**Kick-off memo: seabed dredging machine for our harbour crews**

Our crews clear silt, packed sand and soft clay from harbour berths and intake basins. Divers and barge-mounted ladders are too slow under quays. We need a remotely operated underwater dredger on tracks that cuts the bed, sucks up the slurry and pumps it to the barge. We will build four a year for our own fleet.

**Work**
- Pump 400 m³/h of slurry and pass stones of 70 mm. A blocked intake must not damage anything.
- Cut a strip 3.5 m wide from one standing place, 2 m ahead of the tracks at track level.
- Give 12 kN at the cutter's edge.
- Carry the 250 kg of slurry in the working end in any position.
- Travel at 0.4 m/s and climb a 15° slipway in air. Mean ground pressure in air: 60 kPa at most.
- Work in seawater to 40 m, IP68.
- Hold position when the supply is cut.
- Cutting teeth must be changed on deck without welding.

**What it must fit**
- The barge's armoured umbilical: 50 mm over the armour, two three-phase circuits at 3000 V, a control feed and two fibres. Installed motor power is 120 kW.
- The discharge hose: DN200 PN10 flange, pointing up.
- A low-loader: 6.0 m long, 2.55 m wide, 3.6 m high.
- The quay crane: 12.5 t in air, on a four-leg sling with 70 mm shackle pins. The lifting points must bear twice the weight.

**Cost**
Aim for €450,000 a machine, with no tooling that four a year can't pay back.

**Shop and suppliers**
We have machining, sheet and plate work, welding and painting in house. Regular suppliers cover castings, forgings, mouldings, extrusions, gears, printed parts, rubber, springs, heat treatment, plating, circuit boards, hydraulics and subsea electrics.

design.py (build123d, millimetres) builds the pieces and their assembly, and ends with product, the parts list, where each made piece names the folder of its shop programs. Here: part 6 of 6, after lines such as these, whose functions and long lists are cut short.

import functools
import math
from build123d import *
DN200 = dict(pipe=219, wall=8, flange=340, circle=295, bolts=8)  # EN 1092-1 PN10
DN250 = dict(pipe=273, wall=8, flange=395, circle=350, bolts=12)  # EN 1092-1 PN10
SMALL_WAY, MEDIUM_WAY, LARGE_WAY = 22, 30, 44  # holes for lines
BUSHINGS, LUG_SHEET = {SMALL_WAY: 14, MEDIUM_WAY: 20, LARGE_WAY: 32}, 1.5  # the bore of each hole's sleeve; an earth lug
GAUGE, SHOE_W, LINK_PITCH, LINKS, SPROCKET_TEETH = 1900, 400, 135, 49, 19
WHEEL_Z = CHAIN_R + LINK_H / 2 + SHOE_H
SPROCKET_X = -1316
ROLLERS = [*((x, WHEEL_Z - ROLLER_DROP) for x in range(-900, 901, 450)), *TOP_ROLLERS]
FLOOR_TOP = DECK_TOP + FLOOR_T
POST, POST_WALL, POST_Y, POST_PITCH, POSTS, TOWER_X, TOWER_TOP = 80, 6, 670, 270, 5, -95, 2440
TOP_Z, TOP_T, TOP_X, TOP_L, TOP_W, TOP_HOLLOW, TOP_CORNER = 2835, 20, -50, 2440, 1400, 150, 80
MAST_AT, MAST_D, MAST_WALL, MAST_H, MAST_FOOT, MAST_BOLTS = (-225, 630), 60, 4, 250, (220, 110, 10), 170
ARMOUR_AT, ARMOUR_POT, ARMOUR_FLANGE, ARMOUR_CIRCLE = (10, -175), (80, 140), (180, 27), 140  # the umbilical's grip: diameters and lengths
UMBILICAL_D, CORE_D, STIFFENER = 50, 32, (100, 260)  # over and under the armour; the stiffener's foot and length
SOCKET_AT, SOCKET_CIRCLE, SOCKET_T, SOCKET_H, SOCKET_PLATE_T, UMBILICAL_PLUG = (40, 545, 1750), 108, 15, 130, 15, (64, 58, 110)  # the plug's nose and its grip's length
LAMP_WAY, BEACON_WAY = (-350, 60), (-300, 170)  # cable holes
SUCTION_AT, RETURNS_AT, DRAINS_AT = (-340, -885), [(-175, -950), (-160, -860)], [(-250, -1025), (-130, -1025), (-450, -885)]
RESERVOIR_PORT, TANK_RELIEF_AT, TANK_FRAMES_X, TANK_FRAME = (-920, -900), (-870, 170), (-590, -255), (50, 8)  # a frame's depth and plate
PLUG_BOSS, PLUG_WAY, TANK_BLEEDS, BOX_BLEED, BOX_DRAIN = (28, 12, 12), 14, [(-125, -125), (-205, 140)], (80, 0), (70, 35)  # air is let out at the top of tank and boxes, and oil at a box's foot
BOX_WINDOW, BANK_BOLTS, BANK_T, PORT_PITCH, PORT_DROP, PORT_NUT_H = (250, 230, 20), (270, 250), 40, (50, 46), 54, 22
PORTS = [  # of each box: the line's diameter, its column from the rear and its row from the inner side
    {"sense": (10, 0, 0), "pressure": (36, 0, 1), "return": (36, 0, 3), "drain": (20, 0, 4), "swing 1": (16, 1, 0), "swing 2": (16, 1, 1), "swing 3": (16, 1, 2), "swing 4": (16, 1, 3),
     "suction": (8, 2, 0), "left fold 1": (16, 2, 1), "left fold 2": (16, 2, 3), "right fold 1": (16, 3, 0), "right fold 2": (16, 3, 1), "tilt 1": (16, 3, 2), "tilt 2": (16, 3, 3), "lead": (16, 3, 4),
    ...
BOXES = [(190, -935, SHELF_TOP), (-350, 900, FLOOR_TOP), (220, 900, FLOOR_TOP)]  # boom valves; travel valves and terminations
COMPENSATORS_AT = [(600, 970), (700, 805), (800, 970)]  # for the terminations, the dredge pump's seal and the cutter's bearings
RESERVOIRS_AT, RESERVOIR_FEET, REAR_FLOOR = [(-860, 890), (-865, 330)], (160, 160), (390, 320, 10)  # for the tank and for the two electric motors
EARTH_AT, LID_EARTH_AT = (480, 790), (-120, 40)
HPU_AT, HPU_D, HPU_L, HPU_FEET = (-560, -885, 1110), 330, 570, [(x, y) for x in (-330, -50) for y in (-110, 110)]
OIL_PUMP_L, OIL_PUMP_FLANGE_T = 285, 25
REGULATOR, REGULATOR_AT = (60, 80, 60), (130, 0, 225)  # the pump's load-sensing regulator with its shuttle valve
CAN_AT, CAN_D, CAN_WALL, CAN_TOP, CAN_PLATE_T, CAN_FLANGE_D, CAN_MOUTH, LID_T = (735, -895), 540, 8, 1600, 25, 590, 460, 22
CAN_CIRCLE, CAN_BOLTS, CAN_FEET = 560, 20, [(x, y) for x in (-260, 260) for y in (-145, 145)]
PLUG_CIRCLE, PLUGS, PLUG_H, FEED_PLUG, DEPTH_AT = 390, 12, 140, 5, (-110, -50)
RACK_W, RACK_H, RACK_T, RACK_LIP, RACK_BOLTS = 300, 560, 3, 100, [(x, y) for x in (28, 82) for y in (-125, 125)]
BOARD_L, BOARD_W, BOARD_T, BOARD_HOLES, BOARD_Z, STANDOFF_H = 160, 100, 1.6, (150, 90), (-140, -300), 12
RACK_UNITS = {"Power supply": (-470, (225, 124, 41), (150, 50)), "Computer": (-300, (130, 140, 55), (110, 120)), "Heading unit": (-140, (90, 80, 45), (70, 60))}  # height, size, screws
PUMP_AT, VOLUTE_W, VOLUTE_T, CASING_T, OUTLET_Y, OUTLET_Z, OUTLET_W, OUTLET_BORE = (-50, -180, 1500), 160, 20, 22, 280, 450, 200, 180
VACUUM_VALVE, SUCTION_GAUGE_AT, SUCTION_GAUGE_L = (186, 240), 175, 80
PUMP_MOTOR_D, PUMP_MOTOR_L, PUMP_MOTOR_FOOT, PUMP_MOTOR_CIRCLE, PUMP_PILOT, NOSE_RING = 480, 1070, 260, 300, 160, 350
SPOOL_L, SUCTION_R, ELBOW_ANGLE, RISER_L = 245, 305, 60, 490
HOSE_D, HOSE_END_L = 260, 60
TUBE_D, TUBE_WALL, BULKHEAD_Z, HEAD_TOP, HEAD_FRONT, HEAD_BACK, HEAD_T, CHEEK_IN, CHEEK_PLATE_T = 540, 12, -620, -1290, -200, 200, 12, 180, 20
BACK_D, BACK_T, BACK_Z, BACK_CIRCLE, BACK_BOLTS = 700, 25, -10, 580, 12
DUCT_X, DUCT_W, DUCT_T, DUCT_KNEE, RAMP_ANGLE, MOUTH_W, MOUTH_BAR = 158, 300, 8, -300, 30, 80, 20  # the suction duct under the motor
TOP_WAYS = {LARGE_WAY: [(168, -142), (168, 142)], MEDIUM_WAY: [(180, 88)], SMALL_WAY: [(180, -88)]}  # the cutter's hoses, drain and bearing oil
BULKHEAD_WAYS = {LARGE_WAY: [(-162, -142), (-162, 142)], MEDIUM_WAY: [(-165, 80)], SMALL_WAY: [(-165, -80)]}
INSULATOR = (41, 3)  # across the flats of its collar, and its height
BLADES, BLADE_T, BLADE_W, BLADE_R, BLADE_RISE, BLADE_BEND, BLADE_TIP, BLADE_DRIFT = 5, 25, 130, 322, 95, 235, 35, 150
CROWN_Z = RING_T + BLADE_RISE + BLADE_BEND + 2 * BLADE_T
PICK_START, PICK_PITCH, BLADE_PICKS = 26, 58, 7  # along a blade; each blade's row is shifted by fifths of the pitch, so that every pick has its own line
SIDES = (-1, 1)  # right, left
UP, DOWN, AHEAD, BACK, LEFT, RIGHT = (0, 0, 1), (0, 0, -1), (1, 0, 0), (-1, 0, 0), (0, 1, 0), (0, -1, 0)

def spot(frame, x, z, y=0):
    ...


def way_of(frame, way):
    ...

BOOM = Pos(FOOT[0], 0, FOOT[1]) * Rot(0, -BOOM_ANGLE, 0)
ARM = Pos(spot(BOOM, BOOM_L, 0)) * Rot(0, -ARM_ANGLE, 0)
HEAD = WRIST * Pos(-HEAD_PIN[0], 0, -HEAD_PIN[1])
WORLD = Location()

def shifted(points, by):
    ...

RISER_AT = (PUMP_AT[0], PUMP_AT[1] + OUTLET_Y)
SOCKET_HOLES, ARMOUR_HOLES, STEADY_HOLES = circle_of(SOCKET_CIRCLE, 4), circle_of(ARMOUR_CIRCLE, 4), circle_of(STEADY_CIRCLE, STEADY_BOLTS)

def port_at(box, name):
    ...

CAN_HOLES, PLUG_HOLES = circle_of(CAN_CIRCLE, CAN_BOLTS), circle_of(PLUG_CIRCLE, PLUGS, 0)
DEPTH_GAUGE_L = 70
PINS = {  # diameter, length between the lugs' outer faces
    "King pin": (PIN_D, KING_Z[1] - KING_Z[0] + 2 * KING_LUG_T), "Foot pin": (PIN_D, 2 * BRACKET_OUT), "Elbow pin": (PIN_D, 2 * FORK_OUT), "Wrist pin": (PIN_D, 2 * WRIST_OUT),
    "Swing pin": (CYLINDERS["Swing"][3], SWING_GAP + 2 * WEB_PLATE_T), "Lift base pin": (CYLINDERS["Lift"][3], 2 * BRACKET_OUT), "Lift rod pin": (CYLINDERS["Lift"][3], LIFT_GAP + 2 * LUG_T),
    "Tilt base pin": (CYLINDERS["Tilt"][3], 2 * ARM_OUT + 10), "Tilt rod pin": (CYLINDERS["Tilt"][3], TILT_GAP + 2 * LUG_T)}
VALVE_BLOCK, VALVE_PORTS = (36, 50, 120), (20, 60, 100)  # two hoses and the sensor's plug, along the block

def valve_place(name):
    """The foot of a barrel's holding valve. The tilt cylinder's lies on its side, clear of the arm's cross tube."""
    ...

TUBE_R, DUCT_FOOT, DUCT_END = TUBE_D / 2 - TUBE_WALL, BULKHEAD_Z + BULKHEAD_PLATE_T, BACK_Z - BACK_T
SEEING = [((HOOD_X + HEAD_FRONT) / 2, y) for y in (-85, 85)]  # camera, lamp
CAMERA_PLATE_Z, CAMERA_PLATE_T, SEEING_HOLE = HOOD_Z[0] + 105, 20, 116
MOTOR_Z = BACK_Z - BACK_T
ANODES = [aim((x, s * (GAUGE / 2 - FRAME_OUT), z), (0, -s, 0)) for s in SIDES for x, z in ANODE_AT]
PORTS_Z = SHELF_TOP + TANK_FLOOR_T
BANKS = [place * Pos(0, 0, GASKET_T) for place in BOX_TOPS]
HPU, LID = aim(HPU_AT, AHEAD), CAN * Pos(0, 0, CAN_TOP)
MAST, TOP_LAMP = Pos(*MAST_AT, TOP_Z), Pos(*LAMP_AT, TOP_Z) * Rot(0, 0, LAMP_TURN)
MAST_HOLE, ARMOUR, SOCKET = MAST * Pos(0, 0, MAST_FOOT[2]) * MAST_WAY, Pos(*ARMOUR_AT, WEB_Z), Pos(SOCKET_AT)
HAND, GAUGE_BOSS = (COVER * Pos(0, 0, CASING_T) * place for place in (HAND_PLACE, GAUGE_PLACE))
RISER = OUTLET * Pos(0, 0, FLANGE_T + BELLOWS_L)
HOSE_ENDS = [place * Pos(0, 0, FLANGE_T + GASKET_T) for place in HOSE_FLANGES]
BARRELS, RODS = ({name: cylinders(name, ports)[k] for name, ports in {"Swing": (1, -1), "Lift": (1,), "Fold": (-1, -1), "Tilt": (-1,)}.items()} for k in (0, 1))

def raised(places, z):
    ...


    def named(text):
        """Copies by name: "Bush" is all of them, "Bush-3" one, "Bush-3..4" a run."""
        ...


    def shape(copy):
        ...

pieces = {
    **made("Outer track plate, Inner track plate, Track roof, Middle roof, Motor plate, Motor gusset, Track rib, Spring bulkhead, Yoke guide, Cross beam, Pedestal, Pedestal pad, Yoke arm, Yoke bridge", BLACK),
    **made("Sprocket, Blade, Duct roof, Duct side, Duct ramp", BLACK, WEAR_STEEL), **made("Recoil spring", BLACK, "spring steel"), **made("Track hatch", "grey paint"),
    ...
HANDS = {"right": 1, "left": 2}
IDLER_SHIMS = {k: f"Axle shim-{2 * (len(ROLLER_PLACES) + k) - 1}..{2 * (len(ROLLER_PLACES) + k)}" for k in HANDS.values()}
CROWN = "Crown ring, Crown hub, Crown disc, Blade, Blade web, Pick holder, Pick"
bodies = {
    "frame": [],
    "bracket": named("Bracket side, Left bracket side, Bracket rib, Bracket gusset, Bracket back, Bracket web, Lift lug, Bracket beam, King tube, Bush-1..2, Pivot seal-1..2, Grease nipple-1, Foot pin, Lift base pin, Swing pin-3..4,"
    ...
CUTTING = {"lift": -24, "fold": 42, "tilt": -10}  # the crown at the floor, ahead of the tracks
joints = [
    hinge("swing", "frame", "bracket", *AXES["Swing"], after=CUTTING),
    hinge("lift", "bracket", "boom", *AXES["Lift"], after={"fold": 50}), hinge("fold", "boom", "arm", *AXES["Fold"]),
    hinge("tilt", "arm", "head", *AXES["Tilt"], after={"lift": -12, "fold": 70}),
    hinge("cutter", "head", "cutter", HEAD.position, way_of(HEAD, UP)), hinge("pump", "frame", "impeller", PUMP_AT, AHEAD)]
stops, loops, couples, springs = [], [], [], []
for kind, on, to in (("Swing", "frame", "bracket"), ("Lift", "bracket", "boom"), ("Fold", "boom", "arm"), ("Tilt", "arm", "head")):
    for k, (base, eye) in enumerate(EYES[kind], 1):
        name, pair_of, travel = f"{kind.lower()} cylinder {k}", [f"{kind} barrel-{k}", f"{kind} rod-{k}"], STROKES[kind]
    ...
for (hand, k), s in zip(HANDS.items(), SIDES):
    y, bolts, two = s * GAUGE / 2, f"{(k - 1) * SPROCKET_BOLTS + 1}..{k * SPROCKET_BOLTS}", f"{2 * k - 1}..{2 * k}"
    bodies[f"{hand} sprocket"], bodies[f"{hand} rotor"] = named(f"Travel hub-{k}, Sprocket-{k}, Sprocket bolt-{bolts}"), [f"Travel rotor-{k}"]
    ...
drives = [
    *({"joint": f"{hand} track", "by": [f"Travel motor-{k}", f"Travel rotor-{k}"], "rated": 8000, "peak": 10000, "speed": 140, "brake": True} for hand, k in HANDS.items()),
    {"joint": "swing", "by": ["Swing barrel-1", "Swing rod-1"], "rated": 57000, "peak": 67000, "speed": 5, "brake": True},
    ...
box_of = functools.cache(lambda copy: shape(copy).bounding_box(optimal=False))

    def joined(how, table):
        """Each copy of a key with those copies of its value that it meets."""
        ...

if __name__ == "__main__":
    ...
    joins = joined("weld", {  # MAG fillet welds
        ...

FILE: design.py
        "Duct side": "Duct roof, Duct ramp, Head tube, Head bulkhead", "Duct roof, Duct ramp": "Head bulkhead", "Long rib, Short rib": "Head cheek", "Cage tie": "Cage bar", "Side cleat, Side pad": "Boom side, Arm side",
        "Coupling lug": "Coupling flange", "Lower bead": "Coupling spigot", "Upper bead": "Elbow spigot", "Blade": "Crown ring, Crown disc", "Crown disc": "Crown hub", "Blade web": "Blade, Crown hub, Crown disc"})
    joins += [[f"Blade web-{k + 1}", f"Blade web-{(k + 1) % BLADES + 1}", "weld"] for k in range(BLADES)]
    joins += [[holder, f"Blade-{k // BLADE_PICKS + 1}" if k < BLADES * BLADE_PICKS else "Crown disc-1", "weld"] for k, holder in enumerate(named("Pick holder"))]
    joins += [[*two, "press"] for two in zip(named("Pick"), named("Pick holder"))]  # a split spring sleeve grips, and the pick turns in it
    joins += joined("press", {"Bush": "King tube, Foot tube, Arm tube, Pivot seal", "Bearing cone": "Cutter shaft", "Bearing cup": "Bearing housing", "Seal toric": "Shaft seal, Seal cover, Seal carrier", "Pump seal": "Pump motor",
                              "Cover O-ring": "Bearing housing", "Carrier O-ring": "Seal carrier", "Small bushing, Medium bushing, Large bushing": "Top base, Mast tube, Head top, Head bulkhead"})
    joins += joined("press", {"Ribbed hose": "Coupling spigot, Elbow spigot"}) + joined("clamp", {"Ribbed hose": "Lower band, Upper band"})

    # ------------------------------------------------------------ order of assembly
    def own(way):
        return lambda copy: way_of(shape(copy).location, way)

    ALONG, AGAINST = own(UP), own(DOWN)
    OUTSIDE = lambda copy: LEFT if box_of(copy).center().Y > 0 else RIGHT
    INSIDE = lambda copy: RIGHT if box_of(copy).center().Y > 0 else LEFT

    def put(text, way=ALONG, travel=None):
        """One step a copy; unless told, it comes from its own length and a hand's breadth away."""
        ways = {copy: way(copy) if callable(way) else way for copy in named(text)}
        return [{"put": [copy], "from": w, "travel": travel or round(sum(abs(a * b) for a, b in zip(box_of(copy).size, w)) + 80)} for copy, w in ways.items()]

    def screw(text, travel=None):
        """Bolts that go in the same way, in one step."""
        steps = {}
        for step in put(text, ALONG, travel):
            steps.setdefault(tuple(round(v, 3) + 0 for v in step["from"]), {**step, "put": []})["put"] += step["put"]
        return list(steps.values())

    def whole(text, way, travel):
        return [{"put": named(text), "from": way, "travel": travel}]

    def group(name, *steps, way=None, travel=None, path=None):
        """Built aside, then put in."""
        return [{"group": name, "steps": sum(steps, [])}, {"put": [f"@{name}"], **({"path": path} if path else {"from": way, "travel": travel})}]

    KEEPERS = dict(zip(named(", ".join(PINS)), named("Main keeper, Swing keeper, Lift keeper, Tilt keeper")))

    def pinned(copy, travel=None):
        """A pin, its keeper and the keeper's two screws."""
        last = 2 * list(KEEPERS).index(copy) + 2
        slid = {"put": [KEEPERS[copy]], "path": [Vector(own(LEFT)(copy)) * 14, Vector(ALONG(copy)) * 60]}
        return put(copy, ALONG, travel) + [slid] + screw(f"Pin screw-{last - 1}..{last}")

    def washers(text, way):
        """Thrust washers are stuck into their spot faces with grease before the hub goes in."""
        return [{"put": [copy], "path": [Vector(AGAINST(copy)) * 20, Vector(way) * 400]} for copy in named(text)]

    def anodes(*numbers):
        return [step for k in numbers for step in put(f"Anode stud-{k}, Anode-{len(ANODES) + k}, Anode nut-{k}")]

    def sideways(text, travel):
        """In between the two flanges of the riser's bellows."""
        return [{"put": [copy], "path": [Vector(ALONG(copy)) * travel, shape(copy).position - Vector(*RISER_AT, shape(copy).position.Z)]} for copy in named(text)]

    def seal_half(k, way):
        return group(f"seal half {k}", put(f"Shaft seal-{k}, Seal toric-{k}"), way=way, travel=80)

    TIP, TAIL, BELLY, BROW = (way_of(HEAD, w) for w in (UP, DOWN, AHEAD, BACK))

    order = [
        *put("Cross beam", UP), *put("Inner track plate", OUTSIDE), *put("Motor plate, Motor gusset, Track roof, Middle roof, Track rib, Spring bulkhead", OUTSIDE), *put("Yoke guide-1..2, Yoke guide-7..8", OUTSIDE),
        *put("Yoke guide-3..6, Outer track plate", OUTSIDE), *put("Pedestal, Pedestal pad", UP)]
    for (hand, k), s in zip(HANDS.items(), SIDES):
        first, two = (k - 1) * len(ROLLERS), f"{2 * k - 1}..{2 * k}"
        order += put(f"Recoil spring-{k}", DOWN, 400)
        order += group(f"{hand} idler", put(f"Yoke bridge-{k}"), put(f"Yoke arm-{two}", AHEAD), put(f"Track adjuster-{k}"), whole(f"Idler axle-{k}, Idler wheel-{k}", AHEAD, 400),
                       whole(IDLER_SHIMS[k], UP, 200), screw(f"Idler bolt-{two}"), way=AHEAD, travel=900)
        order += put(f"Adjuster nut-{k}, Adjuster nut-{k + 2}", ALONG, 200)
        for n, (_, z) in enumerate(ROLLERS, first + 1):
            way = UP if z > WHEEL_Z else DOWN
            order += whole(f"Roller axle-{n}, Roller shell-{n}", way, 200) + whole(f"Axle shim-{2 * n - 1}..{2 * n}", way, 200)
        order += whole(f"Travel motor-{k}, Travel rotor-{k}, Travel hub-{k}", (0, s, 0), 500)
    order += [
        *put("Roller bolt"), *screw("Travel bolt", 220), *put("Sprocket", OUTSIDE, 250), *screw("Sprocket bolt"), *put(f"Track hatch, Anode-1..{len(ANODES)}"), *screw("Hatch bolt, Anode bolt"),
        *({"put": [copy], "in_place": "opened"} for copy in named("Track")),
        *group("deck", put("Inner rail", UP), put("Rear rail", BACK), put("Cross tube, King beam, Keel tube, Wing tube, Front rail, Outer rail", UP), put("Deck pad", DOWN), put("King post, Upper king lug", UP),
               put("Lower king lug", AHEAD), put("Tower post, Right floor, Left floor, Rear floor, Bed post, Motor bed, Screw boss-2..4, Shelf post", UP),
               put("Anchor wall, Swing anchor, Socket plate", INSIDE), put("Shelf rail, Shelf knee, Tower slat, Lead cleat", OUTSIDE),
               put("Shelf", RIGHT), put("Box stand", UP), put("Box base, Tower side tube, Tower end tube, Tower cap", UP), way=UP, travel=300), *screw("Deck bolt"),
        *(step for k in (1, 2) for step in whole(f"Swing barrel-{k}, Swing rod-{k}", ALONG(f"Swing barrel-{k}"), 150) + pinned(f"Swing pin-{k}")),
        *put("Umbilical socket"), *screw("Socket bolt", 200), *washers("Thrust washer-1..2", AHEAD),
        *group("bracket", put("King tube"), put("Bracket web", UP, 400), put("Bracket back, Lift lug", AHEAD), put("Bracket beam"), put("Bracket side, Left bracket side, Bracket rib, Bracket gusset", OUTSIDE),
               put("Bush-1..2, Pivot seal-1..2, Grease nipple-1"), anodes(1), washers("Thrust washer-3..4", AHEAD), way=AHEAD, travel=700),
        *pinned("King pin-1"), *pinned("Swing pin-3"), *pinned("Swing pin-4"),
        *group("boom", put("Boom side-1"), put("Foot tube, Boom cross tube, Boom belly, Boom wall, Boom back, Fork cap-1, Fork plate, Fork cap-2, Boom side-2", LEFT), put("Elbow boss, Side cleat-1..4, Side pad"), put("Boom lug", way_of(BOOM, DOWN)), put("Hose hoop-1..2", own(LEFT)),
               put("Bush-3..4, Pivot seal-3..4, Grease nipple-2, Trunnion-1, Trunnion screw-1"), anodes(2), washers("Thrust washer-5..6", way_of(BOOM, AHEAD)), way=(1, 0, 1), travel=900), *pinned("Foot pin-1"),
        *whole("Lift barrel, Lift rod", AHEAD, 400), *pinned("Lift base pin-1"), *pinned("Lift rod pin-1", 400),
        *group("pump", whole("Pump motor, Pump rotor", UP, 600), put("Pump seal, Nose O-ring", AHEAD, 200),
               group("casing", put("Casing back"), put("Volute, Volute tongue, Casing front", AHEAD), put("Outlet flange", UP), way=AHEAD, travel=300), put("Back liner", AHEAD, 300), screw("Casing bolt", 300), [{"put": ["Pump key-1"], "path": [(0, 10, 0), (250, 0, 0)]}],
               group("impeller", put("Back shroud"), put("Impeller hub, Expeller rib", BACK), put("Vane, Front shroud", AHEAD), way=AHEAD, travel=300), put("Shaft cap-1, Shaft washer-1, Shaft bolt-1", AHEAD, 250),
               group("suction", put("Pump cover"), put("Suction spool, Suction elbow", AHEAD), put("Pipe flange-1, Hand hole neck, Hand hole flange, Plug boss-14"), put("Casing O-ring, Wear shim, Wear plate", BACK),
                     put("Bonded seal-13..16, Cover bolt-13..16"), way=AHEAD, travel=200), put("Bonded seal-1..12, Cover bolt-1..12, Suction gauge, Hand hole gasket, Vacuum valve"), screw("Hand hole bolt"),
               path=[[0, 0, 170], [-2200, 0, 0]]), *screw("Bed bolt"),
        *whole("Riser bellows, Bellows flange", UP, 250), *sideways("Outlet bolt", 55),
        *group("riser", put("Riser"), put("Riser collar", UP, 300), put("Pipe flange-2", DOWN), put("Discharge flange", UP), put("Discharge bolt", DOWN, 100), way=UP, travel=700), *put("Riser bolt"), *sideways("Riser nut", 30),
        *group("power unit", put("Power motor, Spigot O-ring, Oil pump"), put("Oil pump bolt", AHEAD, 300), way=BACK, travel=1000), *screw("Power unit bolt", 170),
        # Only the sockets are welded in; strainer and filters are screwed into them later, through the manholes
        *group("tank", put("Tank floor, Suction strainer, Return filter, Drain socket, Reservoir socket"), put("Tank frame, Tank wrapper", UP), put("Tank face", RIGHT), put("Tank back", LEFT), put("Manhole ring, Screw boss-1, Screw boss-6, Guard stay, Guard ring"),
               put("Manhole gasket, Manhole cover, Plug boss-1..4, Oil plug-1..4, Tank relief"), screw("Manhole bolt"), way=RIGHT, travel=500), *screw("Tank bolt"),
        *put("Compensator, Reservoir", UP, 450), *screw("Reservoir bolt", 170), *put("Earth lug-1, Earth washer-1, Earth screw-1"),
        *put("Bank gasket, Boom valves, Travel valves, Terminations"), *screw("Bank bolt"), *put("Box gasket", UP, 300),
        *(step for k in (1, 2, 3) for step in group(f"hood {k}", put(f"Box flange-{k}"), put(f"Box wrapper-{k}", UP), put(f"Box side-{2 * k - 1}", RIGHT), put(f"Box side-{2 * k}", LEFT),
                                                    *(put(f"{name}-{3 * k + 2}..{3 * k + 4}") for name in ("Plug boss", "Oil plug")), way=UP, travel=300)), *screw("Box bolt", 650),
        *group("canister", put("Canister bottom, Canister shell, Canister flange"), way=UP, travel=200),
        *({"put": [copy], "path": [(0, 0, 60), (math.copysign(40, x), 0, 0), (0, -600, 0)]} for copy, (x, _) in zip(named("Canister foot bolt"), CAN_FEET)), *put("Inner O-ring, Outer O-ring"),
        *group("rack", put("Canister lid"), put("Lid connector, Feed connector, Depth gauge, Earth lug-2, Earth washer-2, Earth screw-2"), group("channel", put("Rack"), put("Rack cheek", OUTSIDE), way=DOWN, travel=150),
               screw("Rack bolt"), put("Power supply, Computer, Heading unit"), screw("Unit screw"), screw("Standoff"), put("Valve board"),
               screw("Board screw"), way=UP, travel=650), *screw("Lid bolt"),
        *group("top", put("Top base, Funnel"), put("Top cross web, Top web, Top rib, Top plate, Collar skirt, Collar, Eye pad, Lifting eye", UP), put("Eye cheek"), put("Small bushing-1..2", ALONG, 40), way=UP, travel=300), *put("Top bolt", DOWN, 180),
        *({"put": [copy], "path": [(0, -100 * s, 0), (0, 0, -150), (0, -40 * s, 0), (-1200, 0, 0)]} for copy, s in zip(named("Riser steady"), SIDES)),
        *({"put": [copy], "path": [(0, 0, -150), (math.copysign(700, x), 0, 0)]} for copy, (x, _) in zip(named("Steady bolt"), STEADY_HOLES)),
        *group("mast", put("Mast foot, Mast tube, Screw boss-5, Small bushing-3, Beacon"), way=UP, travel=100), *screw("Mast bolt"), *put("Eye bolt, Top lamp"),
        *whole("Armour grip, Bend stiffener", UP, 600), *screw("Armour bolt", 500), *put("Umbilical plug", UP, 100),
        *group("arm", put("Arm side-1"), put("Arm tube, Arm cross tube, Arm belly, Arm wall, Tilt web, Arm back, Arm side-2", LEFT), put("Tilt boss, Side cleat-5..6"), put("Hose hoop-3..4", own(LEFT)),
               put("Bush-5..8, Pivot seal-5..8, Grease nipple-3..4, Trunnion-2, Trunnion screw-2"), anodes(3), way=(1, 0, 0.6), travel=600), *pinned("Elbow pin-1"),
        *(step for k, s in zip((1, 2), SIDES) for step in whole(f"Fold barrel-{k}, Fold rod-{k}", (0, s, 0), 150)), *put("Trunnion cap, Trunnion washer"), *screw("Trunnion bolt"),
        *group("head", put("Head bulkhead"), put("Duct ramp, Duct roof, Duct side", TIP), put("Head tube, Head gusset, Head flange", TIP, 700), put("Head pipe, Head wall, Head top, Head pipe flange", TAIL),
               put("Head cheek, Long rib, Short rib", OUTSIDE), put("Wrist boss"), put("Tilt lug", BELLY), put("Camera hood", BROW), put("Camera plate", TAIL, 200), put("Cage bar, Cage tie", TIP),
               put("Large bushing, Medium bushing, Small bushing-4..5", ALONG, 40), put("Head plug"),  # the inner grommets go in through the hand holes
               group("carrier", put("Camera carrier"), put("Insulating bush, Camera, Head lamp"), way=TAIL, travel=350), screw("Carrier bolt"), anodes(4, 5), washers("Thrust washer-7..8", BELLY),
               whole("Tilt barrel, Tilt rod", AGAINST("Tilt barrel-1"), 200), pinned("Tilt rod pin-1"), way=ALONG("Tilt barrel-1"), travel=800), *pinned("Wrist pin-1"), *pinned("Tilt base pin-1"),
        *group("cutter drive", put("Bearing housing"), put("Bearing cup-1", TIP, 280),
               group("shaft", put("Cutter shaft"), put("Bearing cone-1", TAIL, 260), put("Bearing cone-2", TIP, 320), way=TIP, travel=450), put("Bearing cup-2, Cover O-ring, Cover shim", TIP, 300),
               group("seal cover", put("Seal cover"), seal_half(1, TIP), way=TIP, travel=300), screw("Seal cover bolt"), put("Shaft spacer", TIP, 300),
               group("seal carrier", put("Seal carrier"), seal_half(2, TAIL), way=TIP, travel=300), put("Carrier O-ring", TIP, 200), put("Back plate, Motor O-ring", TAIL, 220),
               whole("Cutter motor, Cutter rotor", TAIL, 200), screw("Housing bolt"), put("Chamber plug"), way=TIP, travel=400), *screw("Back plate bolt"),
        *group("crown", put("Crown hub"), put("Blade web, Blade, Crown disc", TIP, 500), put("Crown ring", TAIL), put("Pick holder"), way=TIP, travel=520), *put("Crown cap-1, Shaft washer-2, Shaft bolt-2"), *put("Pick", ALONG, 60),
        *put("Coupling gasket"), *group("coupling", put("Coupling flange, Coupling spigot, Lower bead"), put("Coupling lug", OUTSIDE), way=TAIL, travel=100), *screw("Coupling bolt"),
        *group("ribbed hose", put("Ribbed hose"), put("Lower band", TIP), put("Upper band", TAIL), way=TAIL, travel=150),
        *group("top elbow", put("Top elbow"), put("Elbow spigot, Upper bead", TIP), put("Pipe flange-3"), way=TAIL, travel=150),
        *put("Pipe gasket, Hose end"),
        *({"put": [copy], "path": [Vector(ALONG(copy)) * 55, (0, 430 if shape(copy).position.Y > HOSE_ENDS[k // DN200["bolts"]].position.Y else -260, 0)]} for k, copy in enumerate(named("Hose bolt")))]

    # ------------------------------------------------------------ hoses and cables
    def laid(body, d, *corners, least=45):
        """A line along one body, with a bend of four diameters' radius or so at each corner."""
        points = [Vector(c) for c in corners]
        ways = [(b - a).normalized() for a, b in zip(points, points[1:])]
        cuts = [0, *(max(3.5 * d, least) * math.tan(math.radians(u.get_angle(v)) / 2) for u, v in zip(ways, ways[1:])), 0]
        return [[body, p, way] for a, b, way, c0, c1 in zip(points, points[1:], ways, cuts, cuts[1:]) for p in (a + way * c0, b - way * c1)]

    def mark(body, frame, point, way):
        return [[body, (frame * Pos(*point)).position, way_of(frame, Vector(way).normalized())]]

    def within(frame, *points):
        return [(frame * Pos(*p)).position for p in points]

    def line(d, *stretches, finish="black rubber"):
        return {"d": d, "finish": finish, "through": sum(stretches, [])}

    def valve(kind, k, n, way=None):
        """Port n of a cylinder's holding valve: on its outer face, or on the side that looks this way."""
        place = BARRELS[kind][k - 1] * valve_place(kind)
        s = round(Vector(way_of(place, LEFT)).dot(Vector(way))) if way else 0
        return mark(f"{kind.lower()} cylinder {k} barrel", place, (20 if s else VALVE_BLOCK[0], s * VALVE_BLOCK[1] / 2, VALVE_PORTS[n]), (0, -s, 0) if s else BACK)

    def port(box, name, z):
        """From a nut under a box straight down to z."""
        at = shifted([port_at(box, name)], BOXES[box])[0]
        return [(*at, height) for height in (BANKS[box].position.Z - PORT_DROP, z)]

    def from_box(box, name, z, *onward, least=45, **more):
        d = PORTS[box][name][0]
        return line(d, laid("frame", d, *port(box, name, z), *onward, least=least), **more)

    def plug(k, z):
        """From a connector of the canister straight up to z."""
        return [(*shifted(PLUG_HOLES, CAN_AT)[k], height) for height in (CAN_TOP + LID_T + PLUG_H, z)]

    # The lines that go up the boom lie side by side, from right to left.
    RIBBON = {"right fold 1": 16, "right fold 2": 16, "fold sensor": 8, "camera": 10, "lamp": 10, "cutter 1": 32, "bearing oil": 10, "tilt 1": 16, "tilt 2": 16, "tilt sensor": 8,
              "cutter drain": 20, "cutter 2": 32, "left fold 1": 16, "left fold 2": 16}
    LANES, RIBBON_SHIFT = {name: sum(list(RIBBON.values())[:k]) + 3 * k + d / 2 for k, (name, d) in enumerate(RIBBON.items())}, -160

    def service_loop(name, start):
        """Across the king post, over an arch and down into a bight, which pays out as the boom swings and sinks."""
        (x, _, z), y = start[-1], LANES[name]
        return laid("frame", RIBBON[name], *start, (x, y, z), (x, y, 1800), (610, y, 1800), (610, y, 1520), least=95 if RIBBON[name] >= 20 else 45) + mark("bracket", WORLD, (735, y, 1385), AHEAD)

    def inward(name, z):
        """From the boom's valves toward the middle."""
        return service_loop(name, port(0, name, z))

    def up_boom(name):
        d, y = RIBBON[name], LANES[name]
        h = d / 2 + 4
        return laid("boom", d, *within(BOOM, (330, y, 168 + h), (520, y, 198 + h), (893, y + RIBBON_SHIFT, 255 + h), (1170, y + RIBBON_SHIFT, 222 + h)))

    def over_arm(name, *onward):
        """Round the elbow between the arm's ears, and down its back."""
        d, y = RIBBON[name], LANES[name] + RIBBON_SHIFT
        return mark("arm", ARM, (-190, y, 320), (1, 0, 1)) + laid("arm", d, *within(ARM, (0, y, 372 + d / 2), (350, y, 362 + d / 2), *onward))

    def to_tilt(name, start, z, end):
        """Round the elbow and through the arm's window to the tilt cylinder."""
        d, y, foot = RIBBON[name], LANES[name] + RIBBON_SHIFT, (ARM.inverse() * Pos(end[0][1])).position
        way = Vector(way_of(ARM.inverse(), end[0][2]))
        corner = foot + way * ((z - foot.Z) / way.Z if way.Z < 0 else -25)
        run = within(ARM, (60, y, z + 40), (290, y, z + 40), (420, foot.Y, z + 40), (corner.X - 90, foot.Y, z), corner, foot - way)
        return line(d, start, up_boom(name), mark("arm", ARM, (-130, y, 150), (1, 0, 0.7)), laid("arm", d, *run, least=0)[:-1], end)

    def to_lift(d, start, n):
        end, (_, _, z), y, low = valve("Lift", 1, n, RIGHT), start[-1], -190, 930 + 24 * n
        foot = end[0][1]
        return line(d, laid("frame", d, *start, (500, y - 110, z)), laid("bracket", d, (690, y, z), (765 + 22 * n, y, z), (800 + 22 * n, y, low), (1080, y, low), (foot.X, y, foot.Z), (foot.X, -100, foot.Z)), end)

    def to_fold(name, start, k, n):
        d, y, end = RIBBON[name], LANES[name], valve("Fold", k, n)
        foot, rise = end[0][1], 140 + 30 * n
        run = [*within(BOOM, (330, y, 172 + d / 2), (400, y, 184 + d / 2), (540, y, 275 + 30 * n)), *(foot + Vector(x, 0, z) for x, z in ((-190, rise), (-20, rise), (-8, 50)))]
        return line(d, start, laid("boom", d, *run), end)

    def to_swing(d, start, k, n):
        end = valve("Swing", k, n, UP)
        foot = end[0][1]
        return line(d, laid("frame", d, *start, (foot.X, foot.Y, start[-1][2]), foot)[:-1], end)

    def to_head(k, y):
        """Past the coupling to the camera or the lamp."""
        (x, seat), z = SEEING[k], -1500 - 20 * k
        return laid("head", 10, *within(HEAD, (150, y, z - 70), (130, 1.1 * y, z), (40, 1.25 * y, z), (-150, 1.25 * y, z), (x, seat, z - 80), (x, seat, CAMERA_PLATE_Z + INSULATOR[1] - 19)))

    PUMP_END, GREEN, GREY = HPU_AT[0] + OIL_PUMP_L, "#6fbf3a rubber", "#77738a rubber"
    # Slurry: the mouth behind the crown, the head's duct and pipe, the bellows hose, the top elbow, the arched hose, the pump and the riser, onto whose studs the hose to the surface is bolted.
    #   The elbow floats between the hoses: the bellows stretches by 235 or bends by 48 degrees, and the arch, 1866 long, bends to three diameters.
    #   The controller works out the line's length from the cylinders' position sensors, and stops a move before the line is taut: from the pose as drawn, the arm
    #   rises about 1.3 degrees for each degree that boom or head go down, and lift ends at -58, fold at -5 and tilt at -45. With the fold over 15 degrees it keeps
    #   the boom up to 6 degrees under its top, so that the arch passes between the arm's lobe and the top plate.
    #   With the mouth blocked, the vacuum valve on the spool keeps both hoses under their 1 bar, at any depth.
    slurry = [line(HOSE_D, mark("frame", HOSE_ENDS[0], (0, 0, HOSE_END_L), UP), mark("boom", WORLD, (880, -100, 2280), (0.42, 0.13, 0.9)), mark("boom", WORLD, (1165, -35, 2765), (0.6, 0.1, 0.8)),
                   mark("head", HOSE_ENDS[1], (0, 0, HOSE_END_L), DOWN))]

    # Oil: from the tank's strainer through the pump to both valve banks, and back through the filters. Each bank sends its load pressure to the pump's regulator.
    #   The pump's case drains straight into the tank; the motors' cases drain into the valve boxes and these into the tank, so the tank's compensator and the first reservoir
    #   hold them all 0.5 bar over the sea. That reservoir has a hose of 32 bore to the tank: the rods' 26 l/min cost 0.06 bar in cold oil. The tank's relief opens at 0.8 bar.
    #   The second reservoir, filled half, has a line to the winding space of each electric motor. Three more compensators have their own oil: one for the terminations box,
    #   one for the dredge pump's seal chamber, and one for the cutter's bearings, which its line reaches through the motor's hollow shaft.
    #   Each circuit is filled at its compensator until oil runs from the plugs on top. The cutter's is filled with the head down, at the seal cover's plug, until oil runs
    #   from the housing's plug and then, through the spline, from the compensator's bleed.
    #   The lines slide in the hoops of boom and arm, and the arches behind the boom pay out 500 mm; they are drawn fast to each link, without cleats and ties
    def to_tank(at, z):
        return [(*at, height) for height in (z, PORTS_Z)]

    def from_compensator(k, z):
        return [(*COMPENSATORS_AT[k], height) for height in (FLOOR_TOP, z)]

    def to_winding(branch, x, y, axis, d):
        """From the second reservoir's tee, up at x and y, into the left side of an electric motor."""
        start = Vector(*RESERVOIRS_AT[1], FLOOR_TOP) + Vector(branch, 0)
        return line(14, laid("frame", 14, start, (start.X, start.Y, 820), (x, y, 820), (x, y, axis[2]), (x, axis[1] + d / 2, axis[2])))

    def to_regulator(x, up):
        at = spot(HPU, REGULATOR_AT[0] + 5, REGULATOR_AT[2] + REGULATOR[2] / 2, up)
        return [(x, at.Y, at.Z), at]

    def to_cutter(name, start, hole, n, end, **more):
        """Over boom and arm, down through the head past its pipe, and behind the duct's roof to the back of the motor."""
        d, (x0, y0), (x1, y1) = RIBBON[name], TOP_WAYS[hole][n], BULKHEAD_WAYS[hole][n]
        past, low = math.copysign((DN250["pipe"] / 2 + CHEEK_IN) / 2, y0), 90 * (hole != LARGE_WAY)
        lean = [(205, y0, -1480), (205, y0, -1385), (x0, y0, -1330)] if low else [(x0, y0, -1470)]
        run = [*lean, (x0, y0, -1200 + low), (80, past, -1100 + low), (-70, past, -900 + low), (x1, y1, -790 + low), (x1, y1, BULKHEAD_Z + 90), (*end, MOTOR_Z - 335), (*end, MOTOR_Z - 270)]
        return line(d, start, up_boom(name), over_arm(name, (620, 0.75 * y0, 355), (800, 0.85 * y0, 345)), laid("head", d, *within(HEAD, *run)), **more)

    oil = [
        line(63, laid("frame", 63, *reversed(to_tank(SUCTION_AT, HPU_AT[2] + 110)))),
        line(28, laid("frame", 28, *to_tank(DRAINS_AT[2], HPU_AT[2] + 118))),
        from_box(0, "pressure", 1145, (PUMP_END, -889, 1145)),
        from_box(0, "return", 1380, *to_tank(RETURNS_AT[0], 1380)),
        from_box(0, "drain", 1440, *to_tank(DRAINS_AT[1], 1440)),
        from_box(0, "sense", 1200, (-20, -750, 1200), *to_regulator(-200, 20)),
        from_box(1, "pressure", 695, (-250, -400, 695), (-130, -620, 695), (-130, -850, 695), (-130, -850, 1070), (PUMP_END, -850, 1070)),
        from_box(1, "return", 745, (-300, -300, 745), (-130, -580, 745), (-130, -795, 745), (-130, -795, 1220), *to_tank(RETURNS_AT[1], 1400)),
        from_box(1, "drain", 725, (-350, -620, 725), (-220, -980, 725), (-220, -980, 1280), *to_tank(DRAINS_AT[0], 1420)),
        from_box(1, "sense", 760, (-350, -560, 760), (-220, -785, 760), (-220, -785, 950), *to_regulator(-220, -20)),
        line(42, laid("frame", 42, (*RESERVOIRS_AT[0], FLOOR_TOP), (*RESERVOIRS_AT[0], 715), *((RESERVOIR_PORT[0], y, z) for y, z in ((430, 630), (-560, 630), (-560, 1380))), *to_tank(RESERVOIR_PORT, 1380))),
        to_winding(-14, -880, 135, PUMP_AT, PUMP_MOTOR_D), to_winding(14, -790, -520, HPU_AT, HPU_D),
        from_box(2, "oil", 765, *reversed(from_compensator(0, 765))),
        line(10, laid("frame", 10, *from_compensator(1, 705), (560, 700, 705), (560, 230, 705), (200, 230, 705), (200, 230, 1040), (-190, 230, 1040), (-190, 230, PUMP_AT[2]), (-190, PUMP_AT[1] + 190, PUMP_AT[2]))),
        to_cutter("bearing oil", service_loop("bearing oil", [*from_compensator(2, 685), (545, 740, 685), (545, 340, 685), (205, 340, 685), (205, 340, 1340)]), SMALL_WAY, 0, (0, 0)),
        to_cutter("cutter 1", inward("cutter 1", 1370), LARGE_WAY, 0, (-55, -70), finish=GREY),
        to_cutter("cutter drain", inward("cutter drain", 1341), MEDIUM_WAY, 0, (-85, 0)),
        to_cutter("cutter 2", inward("cutter 2", 1312), LARGE_WAY, 1, (-55, 70), finish=GREY)]
    for hand, s in zip(HANDS, SIDES):  # straight inboard, well above the track, then aft between the pedestals to each travel motor
        for name, z, ahead, up in (("speed", 768, -66, 0), ("astern", 742, -35, 0), ("drain", 712, 0, 45), ("ahead", 682, 35, 0)):
            x, y, lane = SPROCKET_X + ahead, s * 380, port(1, f"{hand} {name}", z)[0][0]
            oil.append(from_box(1, f"{hand} {name}", z, (lane, y, z), (x, y, z), (x, y, WHEEL_Z + up), (x, s * (GAUGE / 2 - 250), WHEEL_Z + up)))
    for n in (0, 1):  # the two lines of each cylinder
        high, low, left, lift = 1160 - 20 * n, 1120 - 20 * n, 1285 - 20 * n, 1068 + 26 * n
        oil += [to_swing(16, port(0, f"swing {n + 1}", high) + [(115, -740, high), (115, -660, high)], 1, n),
                to_swing(16, port(0, f"swing {n + 3}", low) + [(118, -740, low), (118, 400, low)], 2, n),
                to_fold(f"right fold {n + 1}", inward(f"right fold {n + 1}", 1370 - 20 * n), 1, n),
                to_fold(f"left fold {n + 1}", service_loop(f"left fold {n + 1}", port(0, f"left fold {n + 1}", left) + [(238, -740, left)]), 2, 1 - n),
                to_lift(20, port(0, f"lift {n + 1}", lift) + [(290, -600, lift)], n),
                to_tilt(f"tilt {n + 1}", inward(f"tilt {n + 1}", 1330 - 20 * n), 125 + 30 * n, valve("Tilt", 1, n, way_of(ARM, UP)))]

    # Supply: the umbilical brings two 3000 V three-phase circuits, earth, a 230 V 3 A control feed and two fibres. Its armour ends in the grip in the funnel, above which it is left off;
    #   its core goes on in a slack bight to the plug in the tower, and the socket's lead ends in the terminations box.
    #   3000 V: one circuit for the dredge pump motor (75 kW, 18 A) and one for the power unit motor (45 kW, 11 A). Each has its own starter, overload relay and insulation monitor
    #   at the surface, with the two-channel stop button: the stop opens both contactors and the control feed, the valves centre, the track brakes and holding valves close.
    #   The 230 V feed has a 4 A fuse and an earth-leakage trip at the surface; the earth core is screwed to the deck and to the canister's lid, each at a lug of its own.
    #   Feed, earth and both fibres go on in one hybrid lead to the feed connector in the lid, and the fibres from there to the computer's modem.
    #   24 V 25 A, from the power supply on the rack: computer 1 A, heading unit 0.2 A, beacon 0.2 A, camera 0.3 A, and two valve boards, each fused at 10 A and on CAN.
    #   Valve board 1, outputs 1 to 8: the 1 A coils of swing, lift, fold and tilt. Inputs 1 to 4: those cylinders' position sensors, 4 to 20 mA, each by its own lead.
    #   Valve board 2, outputs 1 and 2: the cutter's coils; 3 to 6: the tracks' coils, whose pressure also lifts the brakes; 7 and 8: the lamps, 1.3 A each.
    #   Its inputs 1 to 4: oil pressure, oil temperature, depth and suction. At 0.5 bar of suction the controller stops the swing, and at 0.9 the surface stops the pump.
    #   One lead goes to each valve box; that of the travel valves takes CAN on to the tracks' speed sensors.
    #   A board that hears nothing on CAN for 0.2 s switches off.
    def inboard(name, k, n):
        """From a connector down beside the king post, and on into its arch."""
        x, z = 510 + 18 * n, 1920 + 20 * n
        return service_loop(name, [*plug(k, z), (x, -500, z), (x, -500, 1340), (390 + 18 * n, -330, 1340)])

    def alongside(k, z, x, lane):
        """Over an arch, then back along the tower."""
        return [*plug(k, z), (480, -800 + 12 * lane, z), (380, -780 + 12 * lane, 1990 + 20 * lane), (x, -780 + 12 * lane, 1990 + 20 * lane)]

    def to_lamp(n):
        """Its two cores run side by side, up the funnel's wall and over the collar."""
        wall = [(TOWER_X + r * math.cos(math.radians(a - 9 * n)), r * math.sin(math.radians(a - 9 * n)), z) for r, a, z in ((355, 166, 2660), (414, 171, 2925))]
        run = [*alongside(10, 2140, -220, 3), (-220, -400, 2050), (*LAMP_WAY, 2250), (*LAMP_WAY, 2540), *wall, *within(TOP_LAMP, (-20, -120, 80), (-160, -120, 80), (-160, 0, 80), (-100, 0, 80))]
        return line(6, laid("frame", 6, *(Vector(p) + Vector(2.3, 2.3, 3.2 * (k > 0)) * SIDES[n] for k, p in enumerate(run))), finish="yellow rubber")

    MOTOR_END = HPU_AT[0] - HPU_L
    wires = [
        from_box(2, "earth", 915, (EARTH_AT[0] - 70, EARTH_AT[1], 915), (EARTH_AT[0] - 28, EARTH_AT[1], FLOOR_TOP + LUG_SHEET), least=0, finish=GREEN),
        line(4, laid("frame", 4, *within(LID, *((*PLUG_HOLES[FEED_PLUG], z) for z in (0, -50)), *((LID_EARTH_AT[0] + 28, LID_EARTH_AT[1], z) for z in (-50, -LUG_SHEET))), least=0), finish=GREEN),
        line(CORE_D, laid("frame", CORE_D, ARMOUR.position, (*ARMOUR_AT, 2170), (210, 60, 2150), (*SOCKET_AT[:2], 2200), spot(SOCKET, 0, SOCKET_H + UMBILICAL_PLUG[2]))),
        from_box(2, "umbilical", 755, (10, 350, 755), (10, 350, 1330), (*SOCKET_AT[:2], 1550), spot(SOCKET, 0, -19)),
        from_box(0, "suction", 1420, *((GAUGE_BOSS.position.X, y, z) for y, z in ((-760, 1420), (-560, 1420), (-460, PUMP_AT[2]))), spot(GAUGE_BOSS, 0, PLUG_BOSS[2] + SUCTION_GAUGE_L)),
        from_box(2, "pump motor", 715, (70, 270, 715), (70, 270, 930), (-500, 270, 930), (-500, 270, 1790), (-960, 270, 1790), (-960, PUMP_AT[1] + 100, 1790)),
        from_box(2, "power motor", 685, (120, 30, 685), (120, 30, 910), (-850, 30, 910), (-850, -640, 910), (MOTOR_END - 110, -760, 930), (MOTOR_END - 110, -970, 1190), (MOTOR_END, -970, 1190)),
        from_box(2, "feed", 755, (165, 310, 755), (165, 310, 1860), (250, 310, 1990), *reversed(alongside(FEED_PLUG, 2070, 250, 0))),
        from_box(1, "lead", 760, (-160, 780, 760), (-160, 420, 760), (-160, 420, 2010), (280, 420, 2010), *reversed(alongside(6, 2092, 280, 1))),
        from_box(0, "lead", 1400, (425, -1130, 1400), (425, -1130, 1900), *reversed(plug(7, 1900))),
        line(10, laid("frame", 10, *plug(8, 1860), (450, -1160, 1860), (450, -1160, 1200), (100, -1000, 1200), (-150, -940, 1150), (PUMP_END, -940, 1150))),
        line(10, laid("frame", 10, *alongside(9, 2115, -290, 2), (*BEACON_WAY, 2030), (*BEACON_WAY, 2540), (-100, 338, 2590), spot(MAST_HOLE, 0, 212),
                      spot(MAST_HOLE, 0, -48), spot(MAST_HOLE, 0, -48) + Vector(0, 0, 70), (*MAST_AT, TOP_Z + MAST_FOOT[2] + MAST_H), least=0)),
        to_lamp(0), to_lamp(1),
        to_swing(8, [*plug(4, 1880), (510, -570, 1880), (510, -570, 1040)], 1, 2),
        to_lift(8, [*plug(3, 1900), (540, -560, 1900), (540, -560, 1118), (430, -430, 1118)], 2),
        to_fold("fold sensor", inboard("fold sensor", 2, 0), 1, 2),
        to_tilt("tilt sensor", inboard("tilt sensor", 1, 1), 85, mark("tilt cylinder 1 barrel", BARRELS["Tilt"][0] * valve_place("Tilt"), (20, -15, 0), UP)),
        line(10, inboard("camera", 0, 2), up_boom("camera"), over_arm("camera", (430, -125, 402), (560, -200, 380), (900, -200, 340)), to_head(0, -200), finish=GREEN),
        line(10, inboard("lamp", 11, 3), up_boom("lamp"), over_arm("lamp", (430, -110, 410), (560, -185, 400), (880, -190, 360)), to_head(1, -185), finish="yellow rubber")]

    def to_rack(start, end):
        """Inside the canister: from a connector's number or a terminal to a terminal, round the rack's edge if need be."""
        x, y, z = end
        run = [(*PLUG_HOLES[start], 0), (*PLUG_HOLES[start], z)] if start in range(PLUGS) else [start, (-100, *start[1:]), (-100, start[1], z)]
        here, edge = run[-1][0], math.copysign(RACK_W / 2 + 30, run[-1][1])
        round_it = [(RACK_LIP + 15 if s > 0 else -60, edge, z) for s in (here, x)] if here * x < -1 else [(RACK_LIP + 15, edge, z)] * (abs(here) < 1 < x)
        return line(4, laid("frame", 4, *within(LID, *run, *round_it, (math.copysign(100, x), y, z), end), least=0))

    def header(board, name, pair=0):
        y, z = {"24 V": (-63, 26.5), "coils": (-29, 36), "CAN": (-37, -40), "sensors": (27, -40)}[name]
        return RACK_T + STANDOFF_H + 12, y + 10 * pair + 16 * (pair > 3), BOARD_Z[board - 1] + z

    def socket(name, y, z=0):
        return -RACK_UNITS[name][1][2], y, RACK_UNITS[name][0] + z

    inside = [to_rack(*ends) for ends in [
        (FEED_PLUG, socket("Power supply", 80)), (FEED_PLUG, socket("Computer", 45, 50)), (0, socket("Computer", 45, 10)), (9, socket("Computer", -45, 10)),
        (socket("Power supply", -20, 30), socket("Computer", 20, -50)), (socket("Computer", 15, 50), socket("Heading unit", -20)),
        *((socket("Power supply", -80 - 10 * n), header(n, "24 V")) for n in (1, 2)), *((socket("Computer", -10 - 10 * n, 25), header(n, "CAN")) for n in (1, 2)),
        (7, header(1, "coils")), (7, header(2, "coils")), (6, header(2, "coils", 3)), (10, header(2, "coils", 6)), (11, header(2, "coils", 7)), (7, header(2, "sensors")), (8, header(2, "sensors", 1)), (7, header(2, "sensors", 3)),
        *((4 - n, header(1, "sensors", n)) for n in range(4))]]
    inside.append(line(4, laid("frame", 4, *within(LID, (*DEPTH_AT, -DEPTH_GAUGE_L), *((x, y, -365) for x, y in (DEPTH_AT, (-60, -170), (RACK_LIP, -170))), (RACK_LIP, *header(2, "sensors", 2)[1:]), header(2, "sensors", 2)), least=0)))
    cables = slurry + oil + wires + inside

    CARRYING = {"lift": -8, "fold": 30, "tilt": -10}
    product = {
        "name": "Tracked underwater cutter suction dredging robot", "yearly": 4,
        "pieces": pieces, "bodies": bodies, "joins": joins, "joints": joints, "stops": stops, "loops": loops, "couples": couples, "springs": springs, "drives": drives, "cables": cables, "order": order,
        "tools": [{"on": "Crown cap-1", "at": spot(HEAD, 0, CROWN_Z), "payload_kg": 250}],  # the slurry that fills head and hoses
        "digs": named(f"{CROWN}, Crown cap-1, Shaft washer-2, Shaft bolt-2"),
        "show": [
            {"move": {**CARRYING, "right track": 180, "left track": 180}, "seconds": 1.5},
            {"move": {**CUTTING, "swing": -25, "cutter": 240, "pump": 720}, "seconds": 1.5},
            {"move": {"swing": 25, "cutter": 690, "pump": 2520}, "seconds": 2.5, "steady": True},
            {"move": {**CARRYING, "swing": 0, "cutter": 720, "pump": 3240}, "seconds": 1},
            {"move": {"lift": 0, "fold": 0, "tilt": 0, "right track": 300, "left track": 300}, "seconds": 1}],
        "spec": {"grams": 11_000_000,
                 "volts": 3000, "watts": 120_000, "ip": 68,
                 "flows": [{"of": "water", "bar": 1, "in": spot(HEAD, (DUCT_X + TUBE_R) / 2, BACK_Z - BACK_T / 2), "out": raised(HOSE_ENDS, HOSE_END_L - 10)[1].position, "bore": 75},
                           {"of": "water", "bar": 4, "in": raised(HOSE_ENDS, HOSE_END_L - 10)[0].position, "out": (RISER * Pos(0, 0, RISER_L)).position, "bore": 75}]}}
